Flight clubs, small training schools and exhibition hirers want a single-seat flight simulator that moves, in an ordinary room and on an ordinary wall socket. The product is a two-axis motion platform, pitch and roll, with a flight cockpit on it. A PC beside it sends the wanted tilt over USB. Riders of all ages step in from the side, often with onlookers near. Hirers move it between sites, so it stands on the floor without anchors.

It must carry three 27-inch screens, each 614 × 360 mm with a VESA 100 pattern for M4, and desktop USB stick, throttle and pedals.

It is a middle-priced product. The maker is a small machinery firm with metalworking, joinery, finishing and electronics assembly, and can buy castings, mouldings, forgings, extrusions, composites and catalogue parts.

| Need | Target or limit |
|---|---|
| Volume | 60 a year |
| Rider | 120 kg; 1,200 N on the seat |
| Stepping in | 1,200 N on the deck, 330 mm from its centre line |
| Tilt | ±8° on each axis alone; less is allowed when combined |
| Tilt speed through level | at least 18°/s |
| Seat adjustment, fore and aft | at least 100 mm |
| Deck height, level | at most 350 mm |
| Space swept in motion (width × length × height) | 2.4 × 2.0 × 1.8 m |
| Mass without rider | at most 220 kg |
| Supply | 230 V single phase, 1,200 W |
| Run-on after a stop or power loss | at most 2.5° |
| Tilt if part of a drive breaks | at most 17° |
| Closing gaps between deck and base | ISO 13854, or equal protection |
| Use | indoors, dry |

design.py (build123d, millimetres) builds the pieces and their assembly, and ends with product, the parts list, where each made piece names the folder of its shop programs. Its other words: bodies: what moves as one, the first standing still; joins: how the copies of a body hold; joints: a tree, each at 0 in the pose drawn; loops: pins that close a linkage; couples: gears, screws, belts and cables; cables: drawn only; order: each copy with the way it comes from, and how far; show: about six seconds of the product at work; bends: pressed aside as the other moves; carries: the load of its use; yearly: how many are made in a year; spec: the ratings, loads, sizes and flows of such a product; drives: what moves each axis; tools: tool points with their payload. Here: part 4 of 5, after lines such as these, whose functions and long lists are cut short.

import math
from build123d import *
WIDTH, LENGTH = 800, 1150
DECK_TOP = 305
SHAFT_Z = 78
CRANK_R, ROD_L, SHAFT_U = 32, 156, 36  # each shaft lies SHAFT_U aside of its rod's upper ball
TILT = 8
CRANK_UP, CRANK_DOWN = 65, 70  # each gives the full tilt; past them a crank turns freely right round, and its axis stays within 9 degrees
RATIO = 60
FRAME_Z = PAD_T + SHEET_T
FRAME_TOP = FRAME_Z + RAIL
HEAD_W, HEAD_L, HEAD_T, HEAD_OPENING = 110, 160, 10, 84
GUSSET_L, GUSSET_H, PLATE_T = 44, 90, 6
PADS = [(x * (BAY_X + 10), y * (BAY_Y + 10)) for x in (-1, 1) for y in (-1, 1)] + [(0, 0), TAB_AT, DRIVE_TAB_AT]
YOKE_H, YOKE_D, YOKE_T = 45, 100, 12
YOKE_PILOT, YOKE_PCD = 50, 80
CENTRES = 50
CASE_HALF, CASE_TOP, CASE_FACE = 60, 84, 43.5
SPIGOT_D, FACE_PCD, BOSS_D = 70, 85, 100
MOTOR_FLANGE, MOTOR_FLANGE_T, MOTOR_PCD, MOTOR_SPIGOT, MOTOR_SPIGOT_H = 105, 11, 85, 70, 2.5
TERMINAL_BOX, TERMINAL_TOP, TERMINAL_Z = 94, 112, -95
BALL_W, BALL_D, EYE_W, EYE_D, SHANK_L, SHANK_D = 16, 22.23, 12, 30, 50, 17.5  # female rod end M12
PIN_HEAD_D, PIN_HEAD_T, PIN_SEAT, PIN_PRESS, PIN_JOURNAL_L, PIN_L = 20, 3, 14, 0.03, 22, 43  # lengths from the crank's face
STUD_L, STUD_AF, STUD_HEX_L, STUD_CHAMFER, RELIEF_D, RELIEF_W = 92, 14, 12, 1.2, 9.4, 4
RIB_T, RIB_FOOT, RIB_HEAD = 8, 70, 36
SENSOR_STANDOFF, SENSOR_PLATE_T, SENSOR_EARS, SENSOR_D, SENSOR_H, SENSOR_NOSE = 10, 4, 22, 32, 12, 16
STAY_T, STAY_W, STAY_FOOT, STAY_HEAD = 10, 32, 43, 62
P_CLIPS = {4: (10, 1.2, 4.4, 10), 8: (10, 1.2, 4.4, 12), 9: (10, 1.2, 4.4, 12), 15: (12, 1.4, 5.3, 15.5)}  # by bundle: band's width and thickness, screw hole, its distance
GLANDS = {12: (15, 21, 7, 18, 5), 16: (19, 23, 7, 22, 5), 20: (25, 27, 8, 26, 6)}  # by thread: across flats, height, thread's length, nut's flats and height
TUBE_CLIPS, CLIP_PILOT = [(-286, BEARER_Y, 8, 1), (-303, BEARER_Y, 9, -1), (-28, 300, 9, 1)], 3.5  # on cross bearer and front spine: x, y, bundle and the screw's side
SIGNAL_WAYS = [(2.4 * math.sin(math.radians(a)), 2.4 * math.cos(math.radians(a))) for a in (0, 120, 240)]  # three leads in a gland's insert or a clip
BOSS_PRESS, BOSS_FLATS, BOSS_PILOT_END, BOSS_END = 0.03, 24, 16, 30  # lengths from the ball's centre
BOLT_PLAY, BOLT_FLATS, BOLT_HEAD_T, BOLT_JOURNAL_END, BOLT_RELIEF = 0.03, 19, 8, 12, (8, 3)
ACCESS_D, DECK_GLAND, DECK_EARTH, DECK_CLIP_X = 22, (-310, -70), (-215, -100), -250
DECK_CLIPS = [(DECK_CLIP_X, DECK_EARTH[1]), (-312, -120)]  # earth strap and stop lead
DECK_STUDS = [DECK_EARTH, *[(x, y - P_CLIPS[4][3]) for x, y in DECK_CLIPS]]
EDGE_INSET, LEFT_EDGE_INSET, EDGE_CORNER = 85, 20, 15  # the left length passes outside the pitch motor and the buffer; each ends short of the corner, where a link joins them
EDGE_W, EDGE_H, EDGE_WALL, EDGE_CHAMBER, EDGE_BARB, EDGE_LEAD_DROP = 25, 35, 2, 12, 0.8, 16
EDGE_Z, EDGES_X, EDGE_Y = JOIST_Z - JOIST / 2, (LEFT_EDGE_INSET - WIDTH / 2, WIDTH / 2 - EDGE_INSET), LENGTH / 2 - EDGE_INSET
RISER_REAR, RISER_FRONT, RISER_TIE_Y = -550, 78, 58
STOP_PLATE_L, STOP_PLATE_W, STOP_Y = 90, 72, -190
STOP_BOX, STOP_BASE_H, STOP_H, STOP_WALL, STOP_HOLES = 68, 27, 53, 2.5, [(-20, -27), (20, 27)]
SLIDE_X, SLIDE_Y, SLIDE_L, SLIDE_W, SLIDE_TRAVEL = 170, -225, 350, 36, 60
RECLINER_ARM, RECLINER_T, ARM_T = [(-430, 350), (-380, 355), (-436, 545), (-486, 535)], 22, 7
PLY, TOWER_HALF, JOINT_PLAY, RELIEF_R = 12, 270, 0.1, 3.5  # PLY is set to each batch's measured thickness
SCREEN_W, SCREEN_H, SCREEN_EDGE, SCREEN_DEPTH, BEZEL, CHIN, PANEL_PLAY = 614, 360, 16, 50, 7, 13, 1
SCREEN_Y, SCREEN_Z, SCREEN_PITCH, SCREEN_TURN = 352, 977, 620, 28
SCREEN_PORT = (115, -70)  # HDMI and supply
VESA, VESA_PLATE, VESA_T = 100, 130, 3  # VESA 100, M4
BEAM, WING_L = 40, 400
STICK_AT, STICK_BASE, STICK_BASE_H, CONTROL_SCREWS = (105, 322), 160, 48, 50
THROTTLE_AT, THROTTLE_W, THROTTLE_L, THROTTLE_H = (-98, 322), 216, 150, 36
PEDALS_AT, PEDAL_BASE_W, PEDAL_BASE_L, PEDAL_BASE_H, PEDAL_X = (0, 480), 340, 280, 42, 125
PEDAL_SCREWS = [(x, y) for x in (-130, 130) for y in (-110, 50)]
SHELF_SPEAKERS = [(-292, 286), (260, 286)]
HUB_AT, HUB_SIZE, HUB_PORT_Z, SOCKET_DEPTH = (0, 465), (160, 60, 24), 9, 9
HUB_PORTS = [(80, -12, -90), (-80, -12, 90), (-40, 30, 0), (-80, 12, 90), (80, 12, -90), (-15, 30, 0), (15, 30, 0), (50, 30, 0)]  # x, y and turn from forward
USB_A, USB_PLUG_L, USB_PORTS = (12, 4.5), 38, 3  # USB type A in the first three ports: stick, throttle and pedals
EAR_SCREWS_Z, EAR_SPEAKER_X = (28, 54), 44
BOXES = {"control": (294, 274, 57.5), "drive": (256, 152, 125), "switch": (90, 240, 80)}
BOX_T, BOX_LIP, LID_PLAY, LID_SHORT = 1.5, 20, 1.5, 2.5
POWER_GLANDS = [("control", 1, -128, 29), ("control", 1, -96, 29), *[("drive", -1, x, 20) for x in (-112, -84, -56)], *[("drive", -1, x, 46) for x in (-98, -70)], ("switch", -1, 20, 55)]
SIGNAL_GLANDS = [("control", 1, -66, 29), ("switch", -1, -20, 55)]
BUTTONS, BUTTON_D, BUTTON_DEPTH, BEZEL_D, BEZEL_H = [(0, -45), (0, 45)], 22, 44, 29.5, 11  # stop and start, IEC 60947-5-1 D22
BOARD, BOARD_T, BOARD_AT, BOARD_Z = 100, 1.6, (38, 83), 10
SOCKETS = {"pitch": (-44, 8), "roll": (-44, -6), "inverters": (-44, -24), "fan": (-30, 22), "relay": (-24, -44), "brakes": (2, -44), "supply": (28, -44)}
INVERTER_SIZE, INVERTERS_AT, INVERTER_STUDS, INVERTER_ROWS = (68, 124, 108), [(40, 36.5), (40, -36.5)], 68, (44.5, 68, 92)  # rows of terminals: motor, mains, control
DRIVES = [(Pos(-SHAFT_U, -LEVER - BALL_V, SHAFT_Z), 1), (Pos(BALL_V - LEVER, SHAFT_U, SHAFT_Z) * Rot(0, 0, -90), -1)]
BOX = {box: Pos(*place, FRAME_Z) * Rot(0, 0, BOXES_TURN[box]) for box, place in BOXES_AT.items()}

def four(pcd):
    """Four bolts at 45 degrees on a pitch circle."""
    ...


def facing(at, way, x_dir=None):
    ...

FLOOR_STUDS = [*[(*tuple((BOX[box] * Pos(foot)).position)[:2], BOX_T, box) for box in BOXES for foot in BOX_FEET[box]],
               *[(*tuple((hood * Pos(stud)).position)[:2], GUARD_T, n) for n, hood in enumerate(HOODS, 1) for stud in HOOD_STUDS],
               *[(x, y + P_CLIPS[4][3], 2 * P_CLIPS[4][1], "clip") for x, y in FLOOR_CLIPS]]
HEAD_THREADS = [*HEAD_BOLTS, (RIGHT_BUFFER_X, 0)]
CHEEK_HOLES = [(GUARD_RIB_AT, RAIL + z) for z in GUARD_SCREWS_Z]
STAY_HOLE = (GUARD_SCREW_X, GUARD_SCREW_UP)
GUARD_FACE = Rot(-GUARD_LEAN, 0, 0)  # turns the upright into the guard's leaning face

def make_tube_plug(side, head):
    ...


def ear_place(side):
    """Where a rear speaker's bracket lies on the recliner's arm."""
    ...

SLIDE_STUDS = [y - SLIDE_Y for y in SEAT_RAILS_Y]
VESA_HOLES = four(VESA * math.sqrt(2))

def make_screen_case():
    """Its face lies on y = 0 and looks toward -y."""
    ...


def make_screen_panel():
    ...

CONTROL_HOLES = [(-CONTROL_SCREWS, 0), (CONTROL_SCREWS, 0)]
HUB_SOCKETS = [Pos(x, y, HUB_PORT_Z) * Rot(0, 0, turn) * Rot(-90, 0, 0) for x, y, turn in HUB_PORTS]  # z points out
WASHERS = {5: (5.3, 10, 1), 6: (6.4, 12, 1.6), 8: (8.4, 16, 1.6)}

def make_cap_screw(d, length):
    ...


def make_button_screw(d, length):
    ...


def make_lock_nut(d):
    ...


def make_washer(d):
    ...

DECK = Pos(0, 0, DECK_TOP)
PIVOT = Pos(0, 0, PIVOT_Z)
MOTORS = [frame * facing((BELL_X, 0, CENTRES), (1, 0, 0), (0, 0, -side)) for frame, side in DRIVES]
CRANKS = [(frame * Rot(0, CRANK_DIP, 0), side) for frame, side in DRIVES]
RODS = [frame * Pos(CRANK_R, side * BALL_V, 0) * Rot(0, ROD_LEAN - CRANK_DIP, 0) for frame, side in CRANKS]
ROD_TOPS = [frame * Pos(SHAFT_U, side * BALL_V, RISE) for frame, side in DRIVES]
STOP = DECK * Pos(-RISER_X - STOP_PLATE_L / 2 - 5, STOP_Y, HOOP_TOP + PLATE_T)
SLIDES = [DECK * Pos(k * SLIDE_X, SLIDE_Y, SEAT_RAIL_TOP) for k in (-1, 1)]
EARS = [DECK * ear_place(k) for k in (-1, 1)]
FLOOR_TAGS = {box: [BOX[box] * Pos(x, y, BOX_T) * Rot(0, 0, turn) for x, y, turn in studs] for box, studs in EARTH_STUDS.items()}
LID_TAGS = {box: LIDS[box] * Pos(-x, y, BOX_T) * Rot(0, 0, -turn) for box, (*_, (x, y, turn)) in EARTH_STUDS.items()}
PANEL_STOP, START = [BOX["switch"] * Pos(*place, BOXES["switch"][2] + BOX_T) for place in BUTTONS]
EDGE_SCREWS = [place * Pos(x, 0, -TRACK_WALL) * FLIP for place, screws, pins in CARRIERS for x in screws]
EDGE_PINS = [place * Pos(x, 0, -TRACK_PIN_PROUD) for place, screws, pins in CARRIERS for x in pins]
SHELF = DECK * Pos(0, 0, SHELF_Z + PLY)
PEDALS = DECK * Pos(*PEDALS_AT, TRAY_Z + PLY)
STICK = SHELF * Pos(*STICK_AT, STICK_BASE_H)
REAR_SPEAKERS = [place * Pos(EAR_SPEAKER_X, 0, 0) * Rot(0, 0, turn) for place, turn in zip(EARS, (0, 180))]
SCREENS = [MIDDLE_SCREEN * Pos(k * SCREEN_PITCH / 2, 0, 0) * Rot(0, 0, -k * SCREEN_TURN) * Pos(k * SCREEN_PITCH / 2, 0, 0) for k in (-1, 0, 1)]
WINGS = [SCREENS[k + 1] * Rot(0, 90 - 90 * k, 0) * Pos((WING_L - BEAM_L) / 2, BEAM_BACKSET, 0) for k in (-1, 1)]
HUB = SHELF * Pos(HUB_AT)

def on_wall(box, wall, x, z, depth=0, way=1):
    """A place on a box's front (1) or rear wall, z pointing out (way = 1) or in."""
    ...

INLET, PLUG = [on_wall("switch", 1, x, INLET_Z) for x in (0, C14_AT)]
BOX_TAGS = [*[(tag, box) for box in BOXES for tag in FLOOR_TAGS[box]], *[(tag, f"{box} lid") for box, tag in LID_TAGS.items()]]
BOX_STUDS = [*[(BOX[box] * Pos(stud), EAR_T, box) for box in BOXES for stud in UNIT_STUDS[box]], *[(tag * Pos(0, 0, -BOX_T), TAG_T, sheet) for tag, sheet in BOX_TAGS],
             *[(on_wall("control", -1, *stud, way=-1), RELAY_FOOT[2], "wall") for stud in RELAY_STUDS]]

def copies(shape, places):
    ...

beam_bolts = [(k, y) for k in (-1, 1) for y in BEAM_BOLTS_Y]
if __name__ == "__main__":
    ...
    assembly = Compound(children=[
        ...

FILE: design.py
        *copies(make_tube_plug(BEAM, 5), [place * facing((WING_L / 2, 0, 0), (1, 0, 0)) for place in WINGS]),  # Wing plug
        *copies(make_cap_screw(8, 30), [DECK * facing((k * (TOWER_HALF + PLY + PLATE_T), y, SCREEN_Z), (k, 0, 0)) for k, y in beam_bolts]),  # Beam bolt
        *copies(make_washer(8), [DECK * facing((k * TOWER_HALF, y, SCREEN_Z), (-k, 0, 0)) for k, y in beam_bolts]),  # Washer M8
        *copies(make_lock_nut(8), [DECK * facing((k * (TOWER_HALF - WASHERS[8][2]), y, SCREEN_Z), (-k, 0, 0)) for k, y in beam_bolts]),  # Beam nut
        *copies(make_screen_case(), SCREENS),  # Screen case
        *copies(make_screen_panel(), SCREENS),  # Screen panel
        *copies(make_button_screw(4, 10), [place * facing((x, SCREEN_DEPTH + VESA_T, z), (0, 1, 0)) for place in SCREENS for x, z in VESA_HOLES]),  # Screen screw
    ])


# ---------------------------------------------------------------- product

BLACK, STEEL, ZINC, PLASTIC = "black paint", "steel", "zinc steel", "black plastic"
S235, S355, DC01 = "mild steel S235", "structural steel S355", "steel DC01"
AXES = ("pitch", "roll")  # the first and the second copy of each drive's pieces


def each(name, count, first=1):
    return [f"{name}-{k}" for k in range(first, first + count)]


def among(name, rows, *owners):
    """The copies whose row ends in one of the owners."""
    return [f"{name}-{k}" for k, row in enumerate(rows, 1) if row[-1] in owners]


def made(material, finish, *names):
    return {name: {"folder": name.lower().replace(" ", "_"), "material": material, "finish": finish} for name in names}


def unit(sold_as, parts):
    """The pieces of one bought unit: material, finish and grams of each."""
    return {name: {"bought": sold_as, "material": material, "finish": finish, "grams": grams} for name, (material, finish, grams) in parts.items()}


def thread(d, start, end, male=False, hand=None, fine=None):
    pitch = fine or {3: 0.5, 4: 0.7, 5: 0.8, 6: 1, 8: 1.25, 10: 1.5, 12: 1.75}[d]
    return {"male": male, "d": d, "pitch": pitch, "from": list(start), "to": list(end), **({"hand": hand} if hand else {})}


def tapped(d, points, z0, z1):
    return [thread(d, (x, y, z0), (x, y, z1)) for x, y in points]


def at(place, x=0, y=0, z=0):
    return [round(v, 3) for v in (place * Pos(x, y, z)).position]


PIECES = {
    **made(S235, BLACK, "Side rail", "End rail", "Cross member", "Rear spine", "Front spine", "Long bearer", "Cross bearer", "Floor sheet", "Pedestal", "Pedestal head", "Gusset",
           "Pitch bracket", "Roll bracket", "Bracket rib", "Arm web", "Front post", "Side post", "Post cap", "Buffer cheek",
           "Deck tray", "Deck doubler", "Deck spine", "Deck outrigger", "Deck block", "Edge block", "Deck plate", "Rod lug",
           "Riser strap", "Riser frame", "Riser tie", "Riser hoop", "Stop plate", "Speaker bracket", "Screen beam", "Screen wing", "VESA plate", "Beam lug"),
    **made(S355, BLACK, "Pivot plate", "Seat rail", "Buffer stay", "Buffer cap", "Striker plate"),
    **made(DC01, BLACK, "Drive guard", "Pitch hood", "Roll hood", "Box base", "Box lid", "Drive base", "Drive lid", "Switch base", "Switch lid"),
    **made("plywood", BLACK, "Base board", "Tower side", "Upper panel", "Lower panel", "Pedal tray", "Control shelf"),
    **made("steel C45", "blackened steel", "Output shaft"),
    **made(S355, "blackened steel", "Crank"),
    **made("alloy steel 42CrMo4", "blackened steel", "Cone spacer", "Crank pin", "Rod boss", "Rod bolt"),  # bar bought quenched and tempered: the cones' tips bear 350 MPa
    **made("free-cutting steel 11SMnPb30", ZINC, "Rod stud"),
    **made("stainless steel 304", "stainless steel", "Sensor plate"),  # it leaves the magnet's field alone
    **made("FR4", "green plastic", "Controller board"),
    **unit("flanged universal joint, cross 27 x 82, flanges 100 with 4 x M10 on 80",
           {"Pivot yoke": (STEEL, BLACK, 1100), "Pivot cross": (STEEL, STEEL, 395), "Pivot cup": (STEEL, STEEL, 37), "Pivot needles": (STEEL, STEEL, 9), "Pivot circlip": (STEEL, "blackened steel", 3)}),
    **unit("rubber buffer 50 x 50 with stud M10 x 10, 70 Shore A", {"Buffer plate": (STEEL, ZINC, 44), "Buffer rubber": ("rubber NR", "black rubber", 110)}),
    **unit("worm reducer size 50, 60:1, hollow shaft 25, input IEC 71 B14, 72 N m",
           {"Reducer case": ("aluminium", BLACK, 1750), "Worm wheel": ("bronze", "bronze", 900), "Worm": (STEEL, STEEL, 330), "Wheel bearing": (STEEL, STEEL, 190), "Wheel seal": ("rubber NBR", "black rubber", 18),
            "Input bearing": (STEEL, STEEL, 80), "Input seal": ("rubber NBR", "black rubber", 9), "Tail bearing": (STEEL, STEEL, 105), "Reducer cap": ("rubber NBR", "black rubber", 12)}),
    **unit("three-phase brake motor, frame 71, flange B14, 4 poles, 0.37 kW, 230 V delta 1.9 A, spring-applied brake 2 N m 24 V 15 W",
           {"Motor housing": ("aluminium", BLACK, 1900), "Motor cowl": (STEEL, BLACK, 230), "Motor stator": (STEEL, "copper", 2600), "Motor rotor": (STEEL, STEEL, 1450), "Motor bearing": (STEEL, STEEL, 45),
            "Brake body": (STEEL, ZINC, 650), "Brake disc": ("friction lining", "dark grey plastic", 53)}),
    **unit("strip brush 116 long, nylon bristles 76, aluminium carrier", {"Brush carrier": ("aluminium", "aluminium", 22), "Brush": ("PA6", PLASTIC, 12)}),
    **unit("lined rod end, tapped M12 left-hand, ball 12 x 16", {"Lower rod end": (STEEL, ZINC, 81), "Lower ball": (STEEL, STEEL, 26)}),
    **unit("lined rod end, tapped M12 right-hand, ball 12 x 16", {"Upper rod end": (STEEL, ZINC, 81), "Upper ball": (STEEL, STEEL, 26)}),
    **unit("thin nut M12 left-hand, DIN 439", {"Lower jam nut": (STEEL, ZINC, 8)}),
    **unit("parallel key DIN6885 A 8 x 7 x 50, steel C45", {"Hub key": (STEEL, STEEL, 21.2)}),
    **unit("parallel key DIN6885 A 8 x 7 x 20, steel C45", {"Crank key": (STEEL, STEEL, 8)}),
    **unit("shaft circlip DIN 471 25 x 1.2, groove 23.9 x 1.3", {"Shaft circlip": ("spring steel", "blackened steel", 1.84)}),
    **unit("magnetic angle sensor 360 deg, 12 bit, 5 V 15 mA, output 0.5 to 4.5 V", {"Angle sensor": ("PBT", PLASTIC, 22)}),
    **unit("sensor magnet in hexagon screw M6", {"Sensor magnet": (STEEL, ZINC, 3.8)}),
    **unit("aluminium spacer 14 x 8.4 x 10", {"Sensor spacer": ("aluminium", "aluminium", 2.7)}),
    **unit("frequency inverter 0.4 kW, 230 V single-phase in, 3 x 230 V 2.8 A out, RS-485, two-channel STO", {"Inverter": ("aluminium", "dark grey plastic", 750)}),
    **unit("safety relay 24 V 2 W, two channels with cross-fault check, monitored start, 3 NO 6 A, with screw lugs", {"Safety relay": ("PA6", "yellow plastic", 190)}),
    **unit("terminal strip, 20 ways, 250 V 16 A", {"Terminal strip": ("PA6", "grey plastic", 45)}),
    **unit("encapsulated power supply 230 V to 24 V 2.5 A, 60 W", {"Power supply": ("PBT", PLASTIC, 280)}),
    **unit("mains filter 250 V 10 A, single-phase", {"Mains filter": (STEEL, ZINC, 110)}),
    **unit("IEC appliance inlet with switch and fuse, C14, 10 A, snap-in, 1.5 mm", {"Mains inlet": ("PA6", PLASTIC, 28)}),
    **unit("mains cord 3 x 1 mm2 with moulded C13 connector, 10 A", {"Mains plug": ("PVC", PLASTIC, 30)}),
    **unit("crimp ring terminal M4, 1.5 mm2", {"Earth tag": ("copper", "tin", 1.5)}),
    **unit("axial fan 60 x 60 x 25, 24 V 2 W, 38 m3/h", {"Fan frame": ("PBT", PLASTIC, 35), "Fan rotor": ("PBT", PLASTIC, 30)}),
    **unit("nylon gland M12 with locknut, for 4 mm cable", {"Deck gland": ("PA6", PLASTIC, 3.9), "Deck gland nut": ("PA6", PLASTIC, 1)}),
    **unit("nylon gland M16 with locknut, for 8 mm cable", {"Motor gland": ("PA6", PLASTIC, 6.4), "Motor gland nut": ("PA6", PLASTIC, 1.3)}),
    **unit("nylon gland M20 with locknut and slit insert, for three 4 mm cables", {"Signal gland": ("PA6", PLASTIC, 12.8), "Signal gland nut": ("PA6", PLASTIC, 2)}),
    **unit("nylon P-clip 4 mm, 10 wide, M4, black", {"Lead clip": ("PA6", PLASTIC, 0.55)}),
    **unit("nylon P-clip 8 mm, 10 wide, M4, black", {"Cable clip": ("PA6", PLASTIC, 0.75)}),
    **unit("nylon P-clip 9 mm, 10 wide, M4, black", {"Bundle clip": ("PA6", PLASTIC, 0.8)}),
    **unit("nylon P-clip 15 mm, 12 wide, M5, black", {"Loom clip": ("PA6", PLASTIC, 1.57)}),
    **unit("hole plug 22 mm, flat head 26.5, panel 0.8 to 3.2", {"Hole plug": ("PA6", PLASTIC, 1.55)}),
    **unit("tube end plug or cap, plug for tube 30 x 30 x 1-2.5", {"Riser plug": ("LDPE", PLASTIC, 4.9)}),
    **unit("tube end plug or cap, plug for tube 40 x 40 x 1-2.5", {"Wing plug": ("LDPE", PLASTIC, 9)}),
    **unit("latching emergency stop switch in a box with gland M12, 2 NC, 24 V", {"Stop base": ("PC", PLASTIC, 60), "Stop lid": ("PC", "yellow plastic", 65), "Stop head": ("PC", "red plastic", 14)}),
    **unit("latching emergency stop switch for a 22 mm hole, 2 NC, 24 V", {"Panel stop": ("PC", "yellow plastic", 35), "Panel stop head": ("PC", "red plastic", 14)}),
    **unit("four-wire safety edge 25 x 35, 950 long, 24 V, switches within 5 mm, overtravel 20 mm", {"Side safety edge": ("rubber EPDM", "black rubber", 325)}),
    **unit("four-wire safety edge 25 x 35, 665 long, 24 V, switches within 5 mm, overtravel 20 mm", {"End safety edge": ("rubber EPDM", "black rubber", 228)}),
    **unit("slotted aluminium C-profile 28 x 8 for a safety edge, 950 long", {"Side edge carrier": ("aluminium", "aluminium", 169)}),
    **unit("slotted aluminium C-profile 28 x 8 for a safety edge, 665 long", {"End edge carrier": ("aluminium", "aluminium", 118)}),
    **unit("slotted spring pin ISO 8752 3.5 x 10, heavy duty", {"Carrier pin": ("spring steel", "blackened steel", 0.47)}),
    **unit("push button for a 22 mm hole, 1 NO, 24 V", {"Start button": ("PC", PLASTIC, 28), "Start cap": ("PC", "blue plastic", 1.5)}),
    **unit("panel nut M22 x 1", {"Button nut": ("PA6", PLASTIC, 1.4)}),
    **unit("moulded USB-A plug of a control's lead", {"USB plug": ("PVC", PLASTIC, 6)}),
    **unit("reclining bucket seat on slides, studs M8 340 apart",
           {"Seat cushion": ("upholstered steel frame", "#16171b plastic", 6000), "Seat back": ("upholstered steel frame", "#16171b plastic", 6500), "Slot trim": ("ABS", "#d81e24 plastic", 110),
            "Left recliner": (STEEL, PLASTIC, 800), "Right recliner": (STEEL, PLASTIC, 850), "Slide rail": (STEEL, BLACK, 435), "Slide runner": (STEEL, BLACK, 600), "Release bar": (STEEL, BLACK, 160)}),
    **unit("27-inch LCD monitor, 19 V 25 W, HDMI, VESA 100", {"Screen case": ("ABS", PLASTIC, 1900), "Screen panel": ("LCD module", "#6f84b8 plastic", 2200)}),
    **unit("USB flight stick, 5 V", {"Stick base": ("ABS", PLASTIC, 800), "Stick grip": ("ABS", PLASTIC, 260)}),
    **unit("USB throttle, 5 V", {"Throttle base": ("ABS", PLASTIC, 750), "Throttle grip": ("ABS", PLASTIC, 300)}),
    **unit("USB rudder pedals, 5 V", {"Pedal base": ("ABS", PLASTIC, 2000), "Pedal": ("ABS", PLASTIC, 300)}),
    **unit("USB hub with sound card and amplifier, 12 V, 4 x 10 W", {"Cockpit hub": ("ABS", PLASTIC, 220)}),
    **unit("satellite speaker 4 ohm 10 W", {"Speaker": ("ABS", PLASTIC, 420)}),
    **{name: {"bought": size} for name, size in {
        "Floor pad": "FOOT 50x3", "Pivot screw": "ISO4762 M10x20", "Motor bolt": "ISO4017 M6x16", "Reducer screw": "ISO7380 M8x16", "Sensor plate screw": "ISO7380 M8x25",
        "Sensor screw": "ISO7380 M4x8", "Clamp screw": "ISO4762 M8x45", "Clamp nut": "ISO7040 M8", "Pin nut": "ISO7040 M12", "Upper jam nut": "ISO4035 M12", "Guard screw": "ISO7380 M5x8",
        "Lid nut": "CLINCH M4", "Lid screw": "ISO7380 M4x6", "Box stud": "STUD M4x10", "Box nut": "ISO10511 M4", "Standoff": "STANDOFF M3x10", "Board screw": "ISO7380 M3x6",
        "Fan screw": "ISO7380 M4x35", "Fan nut": "ISO10511 M4", "Brush nut": "CLINCH M4", "Brush screw": "ISO7380 M4x10", "Clip screw": "TAPPING 4.2x13",
        "Corner screw": "ISO7380 M5x12", "Corner nut": "ISO7040 M5", "Carrier screw": "TAPPING 4.2x13",
        "Deck nut": "CLINCH M6", "Washer M6": "ISO7089 M6", "Riser screw": "ISO7380 M6x12", "Stop screw": "ISO7380 M4x8", "Slide nut": "ISO7040 M8", "Bracket screw": "ISO7380 M5x10",
        "Tower screw": "ISO7380 M6x20", "Washer M5": "ISO7089 M5", "Shelf screw": "ISO7380 M5x20", "Beam bolt": "ISO4762 M8x30", "Washer M8": "ISO7089 M8", "Beam nut": "ISO7040 M8",
        "Screen screw": "ISO7380 M4x10", "Floor stud": "STUD M4x10", "Floor nut": "ISO10511 M4", "Deck stud": "STUD M4x10", "Deck stud nut": "ISO10511 M4", "Loom screw": "TAPPING 4.8x13"}.items()},
}
for name in ("Shaft circlip", "Hole plug", "Brush"):
    PIECES[name]["flexible"] = True
for name, threads in {
    "Pedestal head": tapped(10, HEAD_THREADS, 0, HEAD_T),
    **{name: tapped(10, [(0, 0)], 0, HEAD_T) for name in ("Post cap", "Buffer cap")},
    "Buffer cheek": tapped(5, CHEEK_HOLES, 0, RIB_T),
    "Buffer stay": tapped(5, [STAY_HOLE], 0, STAY_T),
    "Crank pin": [thread(12, (0, 0, PIN_L), (0, 0, PIN_JOURNAL_L), True)],
    "Rod boss": tapped(10, [(0, 0)], BOSS_PILOT_END, BOSS_END),
    "Rod bolt": [thread(10, (0, 0, -BOSS_END), (0, 0, -BOLT_JOURNAL_END - BOLT_RELIEF[1]), True)],
    **{name: [thread(BUTTON_D, (0, 0, 0), (0, 0, end), end < 0, fine=1)] for name, end in (("Panel stop", -14), ("Start button", -14), ("Button nut", 6))},
    "Pivot yoke": tapped(10, four(YOKE_PCD), -YOKE_H, YOKE_T - YOKE_H),
    "Buffer plate": [thread(10, (0, 0, 0), (0, 0, -HEAD_T), True)],
    "Reducer case": [thread(8, (x, k * CASE_FACE, z), (x, k * (CASE_FACE - 14), z)) for x, z in four(FACE_PCD) for k in (-1, 1)],
    "Motor housing": tapped(6, four(MOTOR_PCD), 0, -MOTOR_FLANGE_T),
    "Sensor magnet": [thread(6, (0, 0, 0), (0, 0, -8), True)],
    "Lower rod end": [thread(12, (0, 0, -SHANK_L), (0, 0, 22 - SHANK_L), hand="left")],
    "Upper rod end": [thread(12, (0, 0, -SHANK_L), (0, 0, 22 - SHANK_L), hand="right")],
    "Lower jam nut": [thread(12, (0, 0, 0), (0, 0, 6), hand="left")],
    "Rod stud": [thread(12, (0, 0, k * STUD_L / 2), (0, 0, k * (STUD_HEX_L / 2 + RELIEF_W)), True, hand) for k, hand in ((1, "right"), (-1, "left"))],
    **{name + nut: [thread(d, (0, 0, 0), (0, 0, GLANDS[d][4] if nut else -GLANDS[d][2]), not nut, fine=1.5)]
       for name, d in (("Deck gland", 12), ("Motor gland", 16), ("Signal gland", 20)) for nut in ("", " nut")},
    "Slide rail": [thread(8, (0, y, 0), (0, y, -25), True) for y in SLIDE_STUDS],
    **{name: [thread(5, at(ear_place(k), 0, 0, z), at(ear_place(k), -ARM_T, 0, z)) for z in EAR_SCREWS_Z] for name, k in (("Left recliner", -1), ("Right recliner", 1))},
    "Screen case": [thread(4, (x, SCREEN_DEPTH, z), (x, SCREEN_DEPTH - 10, z)) for x, z in VESA_HOLES],
    **{name: tapped(5, CONTROL_HOLES, 0, 10) for name in ("Stick base", "Throttle base", "Cockpit hub")},
    "Pedal base": tapped(6, PEDAL_SCREWS, 0, 10),
    "Speaker": tapped(5, [(0, 0)], 0, 10),
}.items():
    PIECES[name]["threads"] = threads


def joined(kind, *pairs):
    """Each copy on the left with each on the right."""
    listed = lambda side: [side] if isinstance(side, str) else side
    return [[a, b, kind] for left, right in pairs for a in listed(left) for b in listed(right)]


BOX_NAMES = {"control": "Box", "drive": "Drive", "switch": "Switch"}
JOINS = [
    # MIG fillet and butt welds; sheet is stitch-welded to the tubes
    *joined("weld", (each("Side rail", 2), each("End rail", 2) + each("Cross member", 2)), ("Rear spine-1", ["End rail-1", "Cross member-1"]), ("Front spine-1", ["End rail-2", "Cross member-2"]),
            ("Long bearer-1", each("Cross member", 2)), ("Cross bearer-1", ["Side rail-1", "Long bearer-1"]), ("Floor sheet-1", each("Side rail", 2) + each("End rail", 2) + each("Cross member", 2)),
            ("Pedestal-1", ["Floor sheet-1", "Long bearer-1", "Cross bearer-1", "Pedestal head-1", "Gusset-1", *each("Arm web", 2)]), ("Gusset-1", "Cross bearer-1"), ("Pedestal head-1", each("Arm web", 2)),
            ("Pitch bracket-1", ["Floor sheet-1", "Side rail-1", "Long bearer-1", "Buffer cheek-1"]), ("Roll bracket-1", ["Floor sheet-1", "Cross member-2", "Cross bearer-1", "Bracket rib-1"]),
            ("Bracket rib-1", "Cross bearer-1"), ("Buffer cheek-1", ["Long bearer-1", "Cross member-1", "Buffer stay-1", "Buffer cap-1"]), ("Buffer stay-1", ["Cross member-1", "Buffer cap-1"]),
            ("Front post-1", ["Front spine-1", "Post cap-1"]), ("Side post-1", ["Floor sheet-1", "Side rail-1", "Post cap-2"]),
            ("Deck tray-1", each("Deck spine", 2) + each("Deck outrigger", 10) + each("Edge block", 4)), ("Deck spine-1", each("Deck outrigger", 5)), ("Deck spine-2", each("Deck outrigger", 5, 6)),
            (each("Deck spine", 2), [*each("Deck block", 3), "Deck plate-1", *each("Striker plate", 2)]), ("Deck plate-1", each("Deck block", 2, 2)),
            ("Deck doubler-1", [*each("Deck spine", 2), *each("Deck block", 3), "Deck outrigger-3", "Deck outrigger-8", *each("Rod lug", 4)]),
            ("Riser frame-1", [*each("Riser strap", 2), "Riser tie-1", *each("Riser hoop", 2)]), (each("Riser hoop", 2), each("Seat rail", 2)), ("Riser hoop-1", "Stop plate-1"),
            ("Screen beam-1", [*each("Screen wing", 2), "VESA plate-2", *each("Beam lug", 2)]), ("Screen wing-1", "VESA plate-1"), ("Screen wing-2", "VESA plate-3")),
    # The pads are self-adhesive; the tower's tenons and shelf are glued
    *joined("glue", ("Floor sheet-1", each("Floor pad", len(PADS))), (each("Tower side", 2), ["Base board-1", "Upper panel-1", "Lower panel-1", "Pedal tray-1", "Control shelf-1"])),
    # Self-clinching parts: the sheet flows into their knurl and groove, which are drawn plain
    *joined("press", ("Floor sheet-1", each("Floor stud", len(FLOOR_STUDS))), ("Box base-1", among("Box stud", BOX_STUDS, "wall") + each("Standoff", 4)),
            *[(f"{name} base-1", among("Box stud", BOX_STUDS, box) + each("Lid nut", 4, 4 * k + 1)) for k, (box, name) in enumerate(BOX_NAMES.items())],
            *[(f"{name} lid-1", among("Box stud", BOX_STUDS, f"{box} lid")) for box, name in BOX_NAMES.items()],
            ("Pitch hood-1", each("Brush nut", 2)), ("Roll hood-1", each("Brush nut", 2, 3)), ("Deck tray-1", each("Deck nut", 16) + each("Deck stud", len(DECK_STUDS)))),
    *joined("press", *[(f"Crank-{n}", f"Crank pin-{n}") for n in (1, 2)], *[(f"Rod lug-{2 * n}", f"Rod boss-{n}") for n in (1, 2)]),
    # The tube plugs' ribs are 1 mm a side over the bore before they go in; the mains and USB plugs hold by their sprung contacts and pull out by hand
    *joined("press", ("Mains inlet-1", "Mains plug-1"), ("Cockpit hub-1", each("USB plug", USB_PORTS)), ("Riser frame-1", each("Riser plug", 2)), ("Screen wing-1", "Wing plug-1"), ("Screen wing-2", "Wing plug-2")),
    # The spring pins grip their drilled holes
    *joined("press", *[(f"Deck outrigger-{n}", f"Carrier pin-{k}") for k, n in enumerate((2, 4, 7, 9), 1)], ("Deck spine-1", ["Carrier pin-5", "Carrier pin-7"]), ("Deck spine-2", ["Carrier pin-6", "Carrier pin-8"])),
    *joined("crimp", *[(f"Brush carrier-{n}", f"Brush-{n}") for n in (1, 2)]),
    *joined("snap", ("Switch base-1", "Mains inlet-1"), ("Deck tray-1", each("Hole plug", 4)), *[(f"{name} edge carrier-{n}", f"{name} safety edge-{n}") for name in ("Side", "End") for n in (1, 2)]),
]

X, Y, Z = Vector(1, 0, 0), Vector(0, 1, 0), Vector(0, 0, 1)


def put(names, way=Z, travel=60):
    return {"put": [names] if isinstance(names, str) else list(names), "from": [round(v, 4) for v in way], "travel": travel}


def lead(names, *moves):
    """Several straight moves, from its place outward."""
    return {"put": [names] if isinstance(names, str) else list(names), "path": [[round(v, 3) for v in move] for move in moves]}


def heading(place, way=Z):
    return (place * Pos(way)).position - place.position


def group(name, *steps):
    return {"group": name, "steps": list(steps)}

def drive_steps(n):
    """Gearmotor and shaft are built on the bench and dropped into their bracket; crank, rod and hood follow."""
    frame, side = DRIVES[n - 1]
    out, ahead = heading(frame, Y) * side, heading(frame, X)
    tip, above, along_rod = heading(CRANKS[n - 1][0], X), heading(CRANKS[n - 1][0]), heading(RODS[n - 1])
    one = lambda *names: [f"{name}-{n}" for name in names]
    some = lambda name, count: each(name, count, count * (n - 1) + 1)
    sensor = [put(some("Sensor spacer", 2), -out, 20), put(one("Sensor plate"), -out, 40), put(some("Sensor plate screw", 2), -out, 30), put(one("Angle sensor"), -out, 20), put(some("Sensor screw", 2), -out, 20)]
    on_bench = AXES[n - 1] == "roll"  # the pitch sensor goes on in place, under the buffer's cap
    return [
        group(f"gearmotor {n}",
              put(one("Reducer case", "Worm wheel", "Worm", "Wheel bearing", "Wheel seal", "Input bearing", "Input seal", "Tail bearing", "Reducer cap") + [f"Wheel bearing-{n + 2}", f"Wheel seal-{n + 2}"]),
              put(one("Motor housing", "Motor cowl", "Motor stator", "Motor rotor", "Brake body", "Brake disc", "Motor bearing") + [f"Motor bearing-{n + 2}"], -ahead),
              *[lead(some("Motor bolt", 4)[k::2], ahead * 17, out * (2 * k - 1) * 40) for k in (0, 1)],
              group(f"shaft {n}", put(one("Output shaft")), put(one("Hub key", "Crank key"), tip, 20)), put(f"@shaft {n}", out, 110),
              put(one("Shaft circlip"), -out, 20), put(one("Sensor magnet"), -out, 20), *sensor * on_bench),
        lead(f"@gearmotor {n}", -out * 3, Z * 200), put(some("Reducer screw", 4), out, 20), *sensor * (not on_bench),
        group(f"crank {n}", put(one("Crank")), put(one("Crank pin"), -out)), put(f"@crank {n}", out, 22),
        put(one("Clamp screw"), above, 50), lead(one("Clamp nut"), -above * 15, out * 60), put(one("Cone spacer"), out, 45),
        group(f"rod {n}", put(one("Rod stud")), put(one("Lower jam nut"), -along_rod), put(one("Upper jam nut"), along_rod), put(one("Lower rod end", "Lower ball"), -along_rod), put(one("Upper rod end", "Upper ball"), along_rod)),
        put(f"@rod {n}", out, 45), put(f"Cone spacer-{n + 2}", out, 25), put(one("Pin nut"), out, 20),
        group(f"hood {n}", put(f"{AXES[n - 1].title()} hood-1"), put(some("Brush nut", 2), -Z, 10)), put(f"@hood {n}", Z, 250), put(among("Floor nut", FLOOR_STUDS, n), Z, 20),
        lead(one("Brush carrier", "Brush"), out * 45, -ahead * 20, Z * 100), put(some("Brush screw", 2), Z, 20),
    ]


def box_steps(box, inside, in_lid=()):
    """A box is fitted out on the bench, set on the floor sheet's studs, wired and closed."""
    name, first, lid = BOX_NAMES[box], 4 * list(BOXES).index(box) + 1, f"{box} lid"
    glands = [(f"{kind} gland", k, gland[1]) for kind, rows in (("Motor", POWER_GLANDS), ("Signal", SIGNAL_GLANDS)) for k, gland in enumerate(rows, 1) if gland[0] == box]
    out = heading(BOX[box], Y) * glands[0][2]
    return [
        group(f"{box} box", put(f"{name} base-1"), put(among("Box stud", BOX_STUDS, box), -Z, 20), put(each("Lid nut", 4, first), -Z, 10),
              put([f"{kind}-{k}" for kind, k, _ in glands], out, 20), put([f"{kind} nut-{k}" for kind, k, _ in glands], -out, 15),
              *inside, put(among("Earth tag", BOX_TAGS, box), Z, 20), put(among("Box nut", BOX_STUDS, box), Z, 20)),
        put(f"@{box} box", Z, 140), put(among("Floor nut", FLOOR_STUDS, box), Z, 20),
        group(lid, put(f"{name} lid-1"), put(among("Box stud", BOX_STUDS, lid), Z, 20), put(among("Earth tag", BOX_TAGS, lid), -Z), put(among("Box nut", BOX_STUDS, lid), -Z), *in_lid),
        put(f"@{lid}", Z, 140), put(each("Lid screw", 4, first), Z, 20),
    ]


def ear_steps(n):
    place = EARS[n - 1]
    out, up = heading(place, X), heading(place)
    return [put(f"Speaker bracket-{n}", out, 30), put(each("Bracket screw", 2, 2 * n - 1), out, 20), put(f"Speaker-{n}", out, 80), put(f"Bracket screw-{n + 4}", -up, 20)]


# Screws in tapped metal are set with medium thread locker; the other nuts have nylon inserts or are jammed.
# Torques: pin nuts 60 N m, pivot screws 50, rod bolts 40 (the boss held by its hexagon), clamp screws 25, reducer screws 20, motor bolts 8.
# The deck rests level on four setting blocks on the rails until both rod bolts and the buffers are in.
ORDER = [
    group("floor frame",
          put("Floor sheet-1"), put(each("Floor stud", len(FLOOR_STUDS)), -Z, 20), put(each("Side rail", 2)), put(each("End rail", 2)), put(each("Cross member", 2)), put(["Rear spine-1", "Front spine-1"]),
          put("Long bearer-1"), put("Cross bearer-1"), put("Pedestal-1", Z, 80), put(["Gusset-1", *each("Arm web", 2)], Z, 120), put("Pedestal head-1"), put(["Pitch bracket-1", "Roll bracket-1"], Z, 80),
          put(["Bracket rib-1", "Buffer cheek-1"], Z, 170), put("Buffer stay-1", -X), put("Buffer cap-1"), put(["Front post-1", "Side post-1"], Z, 80), put(each("Post cap", 2)), put(each("Floor pad", len(PADS)), -Z, 20)),
    put("@floor frame"),
    put(["Cable clip-1", *each("Bundle clip", 2), *each("Lead clip", 2)], Z, 20), put(each("Clip screw", 3), Z, 20), put(among("Floor nut", FLOOR_STUDS, "clip"), Z, 20),
    *drive_steps(1), put("Drive guard-1", X, 100), put(each("Guard screw", 2), X, 20), put("Guard screw-3", heading(GUARD_FACE, -Y), 20), *drive_steps(2),
    *box_steps("control", [put(each("Standoff", 4), -Z, 20), put(among("Box stud", BOX_STUDS, "wall"), -Y, 20), put("Safety relay-1", Y, 25), put(among("Box nut", BOX_STUDS, "wall"), Y, 15),
                           lead("Controller board-1", Z * 3, -Y * 30, Z * 70), put(each("Board screw", 4), Z, 20), put("Power supply-1")]),
    *box_steps("drive", [put(["Fan frame-1", "Fan rotor-1"], -X, 30), put(each("Fan screw", 2), X, 40), put(each("Fan nut", 2), -X, 15), put("Terminal strip-1", Z, 130), lead(each("Inverter", 2), Z * 9.5, Y * 180)]),
    *box_steps("switch", [put("Mains inlet-1", Y), put("Mains filter-1", Z, 90)],
               [put(["Panel stop-1", "Panel stop head-1"]), put(["Start button-1", "Start cap-1"]), put(each("Button nut", 2), -Z)]),
    put("Mains plug-1", Y, 30),
    group("pivot",
          put("Pivot plate-1"), put([*each("Pivot yoke", 2), "Pivot cross-1", *each("Pivot cup", 4), *each("Pivot needles", 4), *each("Pivot circlip", 4)]), put(each("Pivot screw", 4), -Z, 30)),
    put("@pivot"), put(each("Pivot screw", 4, 5), Z, 100),
    group("deck",
          put("Deck tray-1"), put(each("Deck nut", 16), -Z), put(each("Deck stud", len(DECK_STUDS)), Z, 20), put(each("Deck spine", 2), -Z), put(each("Deck outrigger", 10), -Z), put(each("Deck block", 3), -Z), put("Deck plate-1", -Z),
          put(each("Edge block", 4), -Z), put(each("Striker plate", 2), -Z), put("Deck doubler-1", -Z), put(each("Rod lug", 4), -Z), *[put(f"Rod boss-{n}", heading(place, Y), 30) for n, place in enumerate(ROD_TOPS, 1)],
          put(each("Corner screw", 4), -X, 20), put(each("Corner screw", 4, 5), X, 20), put(each("Corner nut", 4), X, 15), put(each("Corner nut", 4, 5), -X, 15),
          put("Deck gland-1", Z, 20), put("Deck gland nut-1", -Z), put([f"Earth tag-{len(BOX_TAGS) + 1}", *each("Lead clip", len(DECK_CLIPS), 3)], -Z), put(each("Deck stud nut", len(DECK_STUDS)), -Z),
          put(each("Carrier pin", len(EDGE_PINS)), -Z, 20), put(each("Side edge carrier", 2) + each("End edge carrier", 2), -Z), put(each("Carrier screw", len(EDGE_SCREWS)), -Z, 25)),
    put("@deck", Z, 100), put(each("Pivot screw", 4, 9)), put(each("Hole plug", 4), Z, 20), *[put(f"Rod bolt-{n}", heading(place, -Y), 70) for n, place in enumerate(ROD_TOPS, 1)],
    *[lead([f"Buffer plate-{k}", f"Buffer rubber-{k}"], Z * 11, way * 250) for k, way in enumerate((X, Y, -X, -Y), 1)],
    *[lead(f"{name} safety edge-{n}", -Z * 15, way * k * 150) for name, way in (("Side", X), ("End", Y)) for n, k in ((1, -1), (2, 1))],
    group("riser",
          put("Riser frame-1"), put("Riser tie-1"), put(each("Riser strap", 2), -Z), put(each("Riser hoop", 2)), put(each("Seat rail", 2)), put("Stop plate-1"), put(each("Riser plug", 2), Y, 30)),
    put("@riser"), put(each("Washer M6", 12), Z, 200), put(each("Riser screw", 12), Z, 200),
    put("Stop base-1"), put(each("Stop screw", 2), Z, 40), put(["Stop lid-1", "Stop head-1"]),
    put([*each("Slide rail", 2), *each("Slide runner", 2), "Release bar-1", "Seat cushion-1", "Seat back-1", *each("Slot trim", 2), "Left recliner-1", "Right recliner-1"], Z, 100),
    put(each("Slide nut", 4), -Z, 30), *ear_steps(1), *ear_steps(2),
    group("tower",
          put("Tower side-1"), put(["Upper panel-1", "Lower panel-1", "Pedal tray-1"], X, 30), put("Tower side-2", X, 30), put("Base board-1", -Z, 30), put("Control shelf-1", -Y, 300),
          put("Loom clip-1", Z, 20), put("Loom screw-1", Z, 20),
          lead(["Pedal base-1", *each("Pedal", 2)], -Y * 450), put(each("Washer M6", 4, 17), -Z, 90), put(each("Tower screw", 4, 5), -Z, 100)),
    put("@tower"), put(each("Washer M6", 4, 13), Z, 20), put(each("Tower screw", 4), Z, 30),
    put(["Stick base-1", "Stick grip-1"]), put(["Throttle base-1", "Throttle grip-1"]), put("Cockpit hub-1"), put(each("Speaker", 2, 3)),
    *[put(f"USB plug-{k}", heading(place), 15) for k, place in enumerate(HUB_SOCKETS[:USB_PORTS], 1)],
    lead(each("Washer M5", 8), -Z * 20, -Y * 270), lead(each("Shelf screw", 8), -Z * 25, -Y * 270),
    group("screen frame",
          put("Screen beam-1"), put(each("Screen wing", 2)), put(each("VESA plate", 3)), put(each("Beam lug", 2), Y), *[put(f"Wing plug-{k + 1}", heading(place, X), 30) for k, place in enumerate(WINGS)]),
    put("@screen frame", Z, 120), put(each("Beam bolt", 2), -X, 40), put(each("Beam bolt", 2, 3), X, 40), put(each("Washer M8", 2), X, 20), put(each("Washer M8", 2, 3), -X, 20),
    put(each("Beam nut", 2), X, 20), put(each("Beam nut", 2, 3), -X, 20),
    *[step for k in (2, 1, 3) for step in (put([f"Screen case-{k}", f"Screen panel-{k}"], heading(SCREENS[k - 1], -Y)), put(each("Screen screw", 4, 4 * k - 3), heading(SCREENS[k - 1], Y), 20))],
]

BODIES = {"base": [], "cross": ["Pivot cross-1"]}
JOINTS, LOOPS, COUPLES, MOTOR_DRIVES = [], [], [], []
RATED_TORQUE, PEAK_TORQUE = 72, 139
for n, (axis, (frame, side)) in enumerate(zip(AXES, DRIVES), 1):
    shaft, worm = list(heading(frame, Y)), list(heading(frame, X))
    BODIES[f"{axis} rotor"] = [f"Motor rotor-{n}", f"Brake disc-{n}", f"Worm-{n}"]
    BODIES[f"{axis} crank"] = [f"{name}-{n}" for name in ("Worm wheel", "Output shaft", "Hub key", "Crank key", "Shaft circlip", "Sensor magnet", "Crank", "Clamp screw", "Clamp nut",
                                                          "Crank pin", "Cone spacer", "Pin nut", "Lower ball")] + [f"Cone spacer-{n + 2}"]
    BODIES[f"{axis} rod"] = [f"{name}-{n}" for name in ("Lower rod end", "Lower jam nut", "Rod stud", "Upper jam nut", "Upper rod end")]
    JOINTS += [{"name": f"{axis} crank", "type": "hinge", "on": "base", "moves": f"{axis} crank", "at": at(frame), "axis": shaft, "range": [-CRANK_UP, CRANK_DOWN]},
               {"name": f"{axis} rotor", "type": "hinge", "on": "base", "moves": f"{axis} rotor", "at": at(frame, z=CENTRES), "axis": worm}]
    LOOPS.append({"between": [f"{axis} rod", "deck"], "type": "ball", "at": at(ROD_TOPS[n - 1]), "axis": shaft})
    COUPLES.append({"follows": f"{axis} rotor", "drive": f"{axis} crank", "ratio": RATIO, "between": [f"Worm-{n}", f"Worm wheel-{n}"], "unit": True})
    # 2.58 N m at 1370 rpm through 60:1 at 60% is 93 N m, of which the reducer is rated for 72; the inverter gives 150% for a minute: 139 N m and 4.4 kN in a rod.
    # From rest the worm passes 39%, 90 N m. A 120 kg rider asks 50 N m at most, with the seat right back.
    # A running worm doesn't lock itself. The brake falls in when the stop circuit opens or the mains fail, and ends a full-speed move within 2 degrees of the deck.
    MOTOR_DRIVES.append({"joint": f"{axis} crank", "by": [f"Motor stator-{n}", f"Motor rotor-{n}"], "rated": RATED_TORQUE, "peak": PEAK_TORQUE, "speed": 137, "brake": True})
# The rods' balls are listed without a range; they tilt 13 degrees across their bolts, of which 9 are used
JOINTS += [{"name": "pitch", "type": "hinge", "on": "base", "moves": "cross", "at": at(PIVOT), "axis": list(X), "range": [-TILT, TILT]},
           {"name": "roll", "type": "hinge", "on": "cross", "moves": "deck", "at": at(PIVOT), "axis": list(Y), "range": [-TILT, TILT]},
           *[{"name": f"{axis} rod", "type": "ball", "on": f"{axis} crank", "moves": f"{axis} rod", "at": at(place), "axis": list(heading(place))} for axis, place in zip(AXES, RODS)]]


def placed(steps):
    return [name for step in steps for name in (placed(step["steps"]) if "group" in step else step["put"]) if not name.startswith("@")]


# The deck carries the upper yoke, the upper balls and all that is put on after the pivot, but for the buffers
BODIES["deck"] = ["Pivot yoke-2", *each("Upper ball", 2), *[f"Pivot {name}-{k}" for name in ("cup", "needles", "circlip") for k in (3, 4)],
                  *[name for name in placed(ORDER[[step.get("group") for step in ORDER].index("deck"):]) if not name.startswith("Buffer")]]

# What the rider moves by hand and foot, inside bought units
# The slides latch in steps under their release bar; the back's recline, latched by its lever, stays as drawn
# Springs centre the stick and the two linked pedals, friction holds the throttle, and the stop button latches until it is twisted
# Each pedal's toe-brake hinge is left out: its tread is one piece with its slider
for body, names, joint in [
    ("seat", [*each("Slide runner", 2), "Release bar-1", "Seat cushion-1", "Seat back-1", *each("Slot trim", 2), "Left recliner-1", "Right recliner-1", *each("Speaker bracket", 2), *each("Bracket screw", 6), *each("Speaker", 2)],
     {"type": "slide", "at": at(SLIDES[1]), "axis": list(Y), "range": [-SLIDE_TRAVEL, SLIDE_TRAVEL], "holds_by": ["Slide rail-2", "Slide runner-2"]}),
    ("stick", ["Stick grip-1"], {"type": "ball", "at": at(STICK), "axis": list(Z), "range": [-18, 18], "holds_by": ["Stick base-1", "Stick grip-1"]}),
    ("throttle", ["Throttle grip-1"], {"type": "slide", "at": at(SHELF, *THROTTLE_AT), "axis": list(Y), "range": [-30, 30], "holds_by": ["Throttle base-1", "Throttle grip-1"]}),
    *[(f"{side} pedal", [f"Pedal-{n}"], {"type": "slide", "at": at(PEDALS, k * PEDAL_X), "axis": list(Y), "range": [-50, 50], "holds_by": ["Pedal base-1", f"Pedal-{n}"]}) for side, n, k in (("left", 1, -1), ("right", 2, 1))],
    ("stop button", ["Stop head-1"], {"type": "slide", "at": at(STOP), "axis": list(Z), "range": [-6, 0], "holds_by": ["Stop lid-1", "Stop head-1"]}),
]:
    BODIES[body] = names
    BODIES["deck"] = [name for name in BODIES["deck"] if name not in names]
    JOINTS.append({"name": body, "on": "deck", "moves": body, **joint})
# The operator's two buttons; a spring returns the start button
for body, pair, place, stroke in [("panel stop", ["Panel stop-1", "Panel stop head-1"], PANEL_STOP, 6), ("start button", ["Start button-1", "Start cap-1"], START, 3)]:
    BODIES[body] = pair[1:]
    JOINTS.append({"name": body, "on": "base", "moves": body, "type": "slide", "at": at(place), "axis": list(Z), "range": [-stroke, 0], "holds_by": pair})


def cable(d, *runs, finish="black rubber"):
    """Each run is a body, a frame and the corners of its way, which are rounded off. Between two runs the cable hangs free."""
    through = []
    for body, frame, corners in runs:
        points = [(frame * Pos(*corner)).position for corner in corners]
        ways = [(b - a).normalized() for a, b in zip(points, points[1:])]
        turns = [False, *[u.dot(v) < 0.9999 for u, v in zip(ways, ways[1:])], False]
        for a, b, way, first, last in zip(points, points[1:], ways, turns, turns[1:]):
            cut = min(7 * d, (b - a).length / (first + last or 1))
            for point in (a + way * cut * first, b - way * cut * last):
                if not through or (point - Vector(through[-1][1])).length > 1:
                    through.append([body, [round(v, 2) for v in point], [round(v, 3) for v in way]])
    return {"d": d, "finish": finish, "through": through}


def wire(d, finish, *corners):
    return cable(d, ("base", WORLD, corners), finish=finish)


def along(frame, *corners):
    return [at(frame, *corner) for corner in corners]


def control(*corners):
    return along(BOX["control"], *corners)


def drive(*corners):
    return along(BOX["drive"], *corners)


def switch(*corners):
    return along(BOX["switch"], *corners)


def hub_port(k, out=None):
    """Where the k-th lead ends, or so far out from its socket."""
    return at(HUB * HUB_SOCKETS[k], z=out or (USB_PLUG_L if k < USB_PORTS else -SOCKET_DEPTH))


def screen_lead(k):
    x, z = SCREEN_PORT
    return along(SCREENS[k], (x, SCREEN_DEPTH - SOCKET_DEPTH, z), (x, SCREEN_DEPTH + 45, z))


def socket(name, z=0):
    return BOARD_AT[0] + SOCKETS[name][0], BOARD_AT[1] + SOCKETS[name][1], BOARD_Z + BOARD_T + z


def from_tag(tag, reach):
    """Straight out of an earth tag's barrel."""
    return along(tag, (0, 18, 2.5), (0, 18 + reach, 2.5))


def gland(k, *outs):
    """Points on the axis of the k-th power gland, so far outside its wall."""
    return [at(on_wall(*POWER_GLANDS[k]), z=out) for out in outs]


def over_rail(k, x):
    """From the k-th power gland, on the drive box, across the left rail to x."""
    y = gland(k, 0)[0][1]
    return [*gland(k, 23, 48), (-WIDTH / 2 - 30, y, FRAME_TOP + 5), (x, y, CROSSING_Z)]


def to_bay(k, x, end):
    """And on over the stop leads into the front left bay."""
    return [*over_rail(k, x), (x, 210, CROSSING_Z), end]


def signal(k, way, *outs):
    """The same for one way of a signal gland."""
    return [at(on_wall(*SIGNAL_GLANDS[k]), SIGNAL_WAYS[way][1], SIGNAL_WAYS[way][0], out) for out in outs]


def clipped(k, way, *ys):
    """Points in line with the k-th clip on the tubes, for one lead of its bundle."""
    (x, _, d, _), (dx, dz) = TUBE_CLIPS[k], (0, 0) if way is None else SIGNAL_WAYS[way]
    return [(x + dx, y, FRAME_TOP + P_CLIPS[d][1] + d / 2 + dz) for y in ys]


def signal_lead(way, y, *inside):
    """From the control box's inside over to the front spine at y, and back along it through its clip."""
    x, _, z = signal(0, way, 0)[0]
    return [*control(*inside), *signal(0, way, -32, -9, 28), (x, y - 45, z), (x - 20, y - 8, 62), (62, y, 58), (clipped(2, way, 0)[0][0], y, 58), *clipped(2, way, 400, 290)]


def terminal(n, row, out, across=0):
    """Before the n-th inverter's row of terminals, in its box."""
    x, y = INVERTERS_AT[n]
    return x - INVERTER_SIZE[1] / 2 + 4 - out, y + across, BOX_T + INVERTER_ROWS[row]


# Supplies, and what hangs on them
# 230 V 5.5 A: switch box with C14 inlet, switch, slow 10 A fuse and filter; 3 x 1.5 mm2 to the drive box's terminal strip, and on to the power supply
#   two inverters of 2.8 A (4.2 A peak); each feeds its 1.9 A motor by a shielded 7 x 0.75 mm2 cable, which carries the brake's two cores too
# 24 V 2.5 A: power supply, board J1; safety relay 85 mA on J5; fan 85 mA on J7; two brakes of 0.62 A on J6, each with its transistor and diodes
# Stop circuit: each of the relay's two channels runs through one contact of the panel's stop button and one of the rider's; it closes only when the start button is pressed and let go
#   on the deck the channels first run round the four safety edges, one in each contact strip: a pressed edge joins them, a broken link parts one, and either drops the relay
#   the rider's lead enters the left edge and leaves it for his button; its cores reach the ring's two ends inside that edge's profile
#   the relay's three contacts feed STO 1 and STO 2 of both inverters, by wires of their own, and the brakes: no plug of the board can bridge them, and no two plugs are alike
# 5 V 0.5 A: regulator on the board; microcontroller; RS-485 and enable to both inverters on J8; angle sensors of 15 mA on J3 and J4, which read out of range if a wire breaks; USB from the PC on J2, through a TVS array
#   one 14-core cable carries RS-485, enable, STO, brakes and fan to the drive box; the inverters trip if the messages stop for 50 ms
# Earth: the inlet's wire has a stud of its own, as have each box, each lid and the deck; the boxes' feet bond the floor frame on bare metal
# Cockpit: video and 19 V to each screen, USB and 12 V to the hub, from the PC and the adapters on the floor; the hub serves stick, throttle, pedals and four speakers
# Leads that run together, and the cores of one cable, are drawn as one; the PC, the adapters and the plugs of board, screens and speakers are left out
WORLD, LIVE, NEUTRAL, EARTH, GREY, RUBBER = Pos(), "brown plastic", "blue plastic", "green plastic", "grey plastic", "black rubber"
MAINS_OUT, MAINS_END, CORES_END = gland(7, -22)[0], gland(0, -45)[0], control((-30, 15, 29))[0]  # where three cables' sheaths end
MOTOR_ENDS = [gland(5, -20)[0], gland(6, -8)[0]]  # and those of the motor cables
LEAD_Z, CROSSING_Z, EDGE_LEAD_Z = FRAME_Z + P_CLIPS[4][1] + 2, 72, EDGE_Z - EDGE_LEAD_DROP
CABLES = [
    # In the switch box
    wire(2.4, LIVE, *switch((10.5, 88, 33), (10.5, 75, 33), (12, 56, 21.5), (12, 43, 21.5))),
    wire(2.4, NEUTRAL, *switch((17.5, 88, 25), (17.5, 72, 25), (-12, 58, 21.5), (-12, 43, 21.5))),
    wire(2.4, EARTH, *switch((-11.5, 88, 29), (-11.5, 74, 29), (-33, 68, 4)), *from_tag(FLOOR_TAGS["switch"][0], 20)[:1]),
    *[wire(2.4, colour, *switch((x, -23, 21.5), (x, -62, 21.5), (20, -82, 55)), MAINS_OUT) for x, colour in ((12, LIVE), (-12, NEUTRAL))],
    wire(2.4, EARTH, *from_tag(FLOOR_TAGS["switch"][1], 14), *switch((26, -82, 55)), MAINS_OUT),
    *[wire(1.4, colour, *switch((x, -35, 50), (x, 35, 50))) for x, colour in ((-4, "red plastic"), (4, PLASTIC))],  # two cores of the stop cable run on to the start button
    # From each box's floor to its lid
    *[wire(2.4, EARTH, *from_tag(FLOOR_TAGS[box][-1], 12), *from_tag(LID_TAGS[box], 12)[::-1]) for box in BOXES],
    # In the drive box
    wire(2.4, EARTH, *from_tag(FLOOR_TAGS["drive"][0], 13), *drive((-81, 30, 13))),
    *[wire(5, RUBBER, *drive((x, 15, 23.5), (x, 15, 45), terminal(n, 1, 36, across), terminal(n, 1, 0, across))) for n, x, across in ((0, -62, -12), (1, -54, 12))],
    *[wire(3, GREY, *drive((x, 25, 23.5), (x, 25, 70), terminal(n, 2, 30), terminal(n, 2, 0))) for n, x in ((0, -68), (1, -76))],
    wire(5, RUBBER, *drive(terminal(0, 0, 0), (-50, 36.5, 46), (-98, 10, 46)), MOTOR_ENDS[0]),
    wire(5, RUBBER, *drive(terminal(1, 0, 0), (-70, -36.5, 46)), MOTOR_ENDS[1]),
    *[wire(3, GREY, *drive((x, 20, 23.5), (x, 20, 36), (x, y, 42)), end) for (x, y), end in zip(((-93, -10), (-73, -30)), MOTOR_ENDS)],  # the brakes' cores
    *[wire(1.4, colour, *drive((-110 + k, -49.5, 112), (-110 + k, 25, 112), (-99 + k, 25, 23.5))) for k, colour in ((-1, "red plastic"), (1, PLASTIC))],
    # In the control box
    *[wire(2.4, colour, MAINS_END, *control((-128, 72, 29), (x, 42, 14), (x, 14.5, 14))) for x, colour in ((-106, LIVE), (-94, NEUTRAL))],
    wire(2.4, EARTH, MAINS_END, *control((-128, 78, 29)), *from_tag(FLOOR_TAGS["control"][0], 14)[::-1]),
    wire(4, GREY, *control((-100, -94.5, 14), (-100, -120, 14), (-60, -120, 44), (-45, -8, 48), socket("supply", 36), socket("supply"))),
    wire(3, GREY, *control((69.5, -40, 28), (90, -40, 28), (90, 5, 44), socket("relay", 32), socket("relay"))),
    *[wire(3, GREY, CORES_END, *control((-16, 15, 29), (-12, 28, z + BOARD_Z), socket(name, z), socket(name))) for name, z in (("inverters", 30), ("fan", 38), ("brakes", 26))],
    wire(3, GREY, CORES_END, *control((-12, 15, 29), (-12, -9, 29), (-50, -9, 29), (-50, -40, 28), (-29.5, -40, 28))),
    # Mains to the drive box and on to the control box; the 14 cores; the motors
    wire(8, RUBBER, MAINS_OUT, *gland(7, 23, 45), (-438, 185, 9), *gland(2, 82, 23, -20), *drive((-112, -32, 20), (-96, -10, 13), (-96, 10, 13))),
    wire(8, RUBBER, MAINS_END, *gland(0, 23, 63), (55, 495, 115), (-54, 495, 100), (-54, 400, 50), (-54, 288, 9), (-200, 288, 9), *to_bay(3, -314, (-314, 288, 20))[::-1], *drive((-84, 10, 20))),
    wire(8, GREY, CORES_END, *control((-96, 15, 29)), *gland(1, -20, 23, 74), (40, 510, 95), (-68, 510, 70), (-68, 420, 46), (-68, 306, 9), (-180, 306, 9), *to_bay(4, -338, (-338, 306, 20))[::-1], *drive((-56, 10, 20))),
    wire(8, RUBBER, MOTOR_ENDS[0], *over_rail(5, -286), *clipped(0, None, -45, -85, -140), (-370, -140, 85), (-370, -211, 128), at(MOTORS[0], 0, TERMINAL_TOP - 24, -162)),
    wire(8, RUBBER, MOTOR_ENDS[1], *to_bay(6, -326, (-326, 335, 128)), (-219, 335, 128), at(MOTORS[1], 0, TERMINAL_TOP - 24, -162)),
    # Sensors; stop circuit to the switch box, round the safety edges and on to the rider's button; the deck's earth strap
    wire(4, GREY, *signal_lead(0, 524, socket("pitch"), socket("pitch", 22)), (-28, 255, 63), (-48, 235, 62), (-90, 235, LEAD_Z), (-190, 235, LEAD_Z), (-303, 235, LEAD_Z), (-303, 180, 64), *clipped(1, 0, 150, -85, -115),
         (-343, -200, 50), (-343, -235, 58), (-343, -365, 58), (-120, -365, 58), (-85, -365, SHAFT_Z), (-SHAFT_U - SENSOR_D / 2, -365, SHAFT_Z)),
    wire(4, GREY, *signal_lead(1, 519, socket("roll"), socket("roll", 26)), (-26, 170, 58), (-60, 110, 58), (-65, 80, SHAFT_Z), (-65, SHAFT_U + SENSOR_D / 2, SHAFT_Z)),
    wire(4, RUBBER, *signal_lead(2, 529, (-29.5, -70, 28), (-64, -70, 28), (-64, -20, 40), (-64, 60, 40)), (-30, 205, 59), (-48, 185, 62), (-90, 185, LEAD_Z), (-190, 185, LEAD_Z), (-300, 185, LEAD_Z), (-338, 185, 60),
         (-410, 185, 60), (-476, 185, 50), *signal(1, 1, 50, -25), *switch((-14, -75, 54), (-7, -52, 54))),
    cable(4, ("base", WORLD, [*switch((-10, -45, 62), (-20, -62, 57)), *signal(1, 0, -35, 30, 105), (-410, 175, 58), *clipped(1, 1, 175, -85, -105), (-285, -175, 115)]),  # its loop stays slack at full tilt
          ("deck", Pos(*DECK_CLIPS[1], DECK_TOP), [(32, 0, -60), (32, 0, -5.2), (0, 0, -5.2), (-30, 0, -5.2), (-30, 0, EDGE_LEAD_Z - DECK_TOP), (EDGES_X[0] + EDGE_W / 2 - DECK_CLIPS[1][0], 0, EDGE_LEAD_Z - DECK_TOP)])),
    *[cable(3, ("deck", Pos(x, j * EDGE_Y, EDGE_LEAD_Z), [(0, -j * EDGE_CORNER, 0), (0, 0, 0), (-k * EDGE_CORNER, 0, 0)])) for k, x in zip((-1, 1), EDGES_X) for j in (-1, 1)],
    cable(4, ("deck", WORLD, [(EDGES_X[0] + EDGE_W / 2, DECK_GLAND[1], EDGE_LEAD_Z), (*DECK_GLAND, EDGE_LEAD_Z), *along(DECK, (*DECK_GLAND, 40)),
                              *along(STOP, *[(x, y, STOP_BASE_H / 2) for x, y in ((-2, DECK_GLAND[1] - STOP_Y), (0, 60), (0, 15))])])),
    cable(4, ("base", WORLD, [*from_tag(FLOOR_TAGS["switch"][2], 16), *signal(1, 2, -28, -10, 30, 112), (-410, 168, 58), *clipped(1, 2, 168, -85, -125)]),
          ("deck", DECK, [(-285, DECK_EARTH[1], -60), (-285, DECK_EARTH[1], -5.2), (DECK_CLIP_X - 6, DECK_EARTH[1], -5.2), (DECK_EARTH[0] - 18, DECK_EARTH[1], -5.2)]), finish=EARTH),
    # Mains cord, and USB from the PC
    wire(7, RUBBER, *along(PLUG, (0, 0, 59), (0, 0, 90)), (-467, 690, 3.5), (-380, 730, 3.5), (280, 720, 3.5), (410, 770, 3.5)),
    wire(4.5, RUBBER, *control((BOARD_AT[0], 137, 17), (BOARD_AT[0], 185, 17)), (245, 510, 64), (270, 600, 64), (310, 655, 2.3), (420, 740, 2.3)),
    # Controls and front speakers, to the hub
    *[cable(3.5, ("deck", WORLD, [*along(SHELF, (x, y, HUB_PORT_Z), (x, HUB_AT[1] + HUB_PORTS[k][1], HUB_PORT_Z)), hub_port(k)]))
      for k, (x, y) in enumerate([(155, STICK_AT[1] + STICK_BASE / 2), (-160, THROTTLE_AT[1] + THROTTLE_L / 2)])],
    cable(3.5, ("deck", WORLD, [*along(PEDALS, (-40, PEDAL_BASE_L / 2, 18), (-40, 180, 18), (-40, 180, 220)), hub_port(2, 80), hub_port(2)])),
    *[cable(2.5, ("deck", WORLD, [*along(SHELF, (x, y + 36, 25), (x, y + 54, 25), (k * 230, y + 58, 8)), hub_port(port, 150), hub_port(port)])) for k, port, (x, y) in zip((-1, 1), (3, 4), SHELF_SPEAKERS)],
    # Rear speakers
    *[cable(2.5, ("seat", WORLD, along(place, (0, 36, 25), (0, 58, 25)) + along(DECK, (k * 232, -482, 330), (k * 224, -482, 215))),
            ("deck", WORLD, [*along(DECK, (k * 205, -380, 5.5), (k * 205, RISER_TIE_Y - 65, 5.5), (k * 205, RISER_TIE_Y - 30, 38), (k * 205, RISER_TIE_Y + 30, 38), (k * 215, 130, 17), (k * 225, 200, 15), (k * 225, 222, 82), (k * 225, 540, 80), (k * 225, 540, 530)),
                             hub_port(port, 45), hub_port(port)])) for k, port, place in zip((-1, 1), (5, 6), REAR_SPEAKERS)],
]
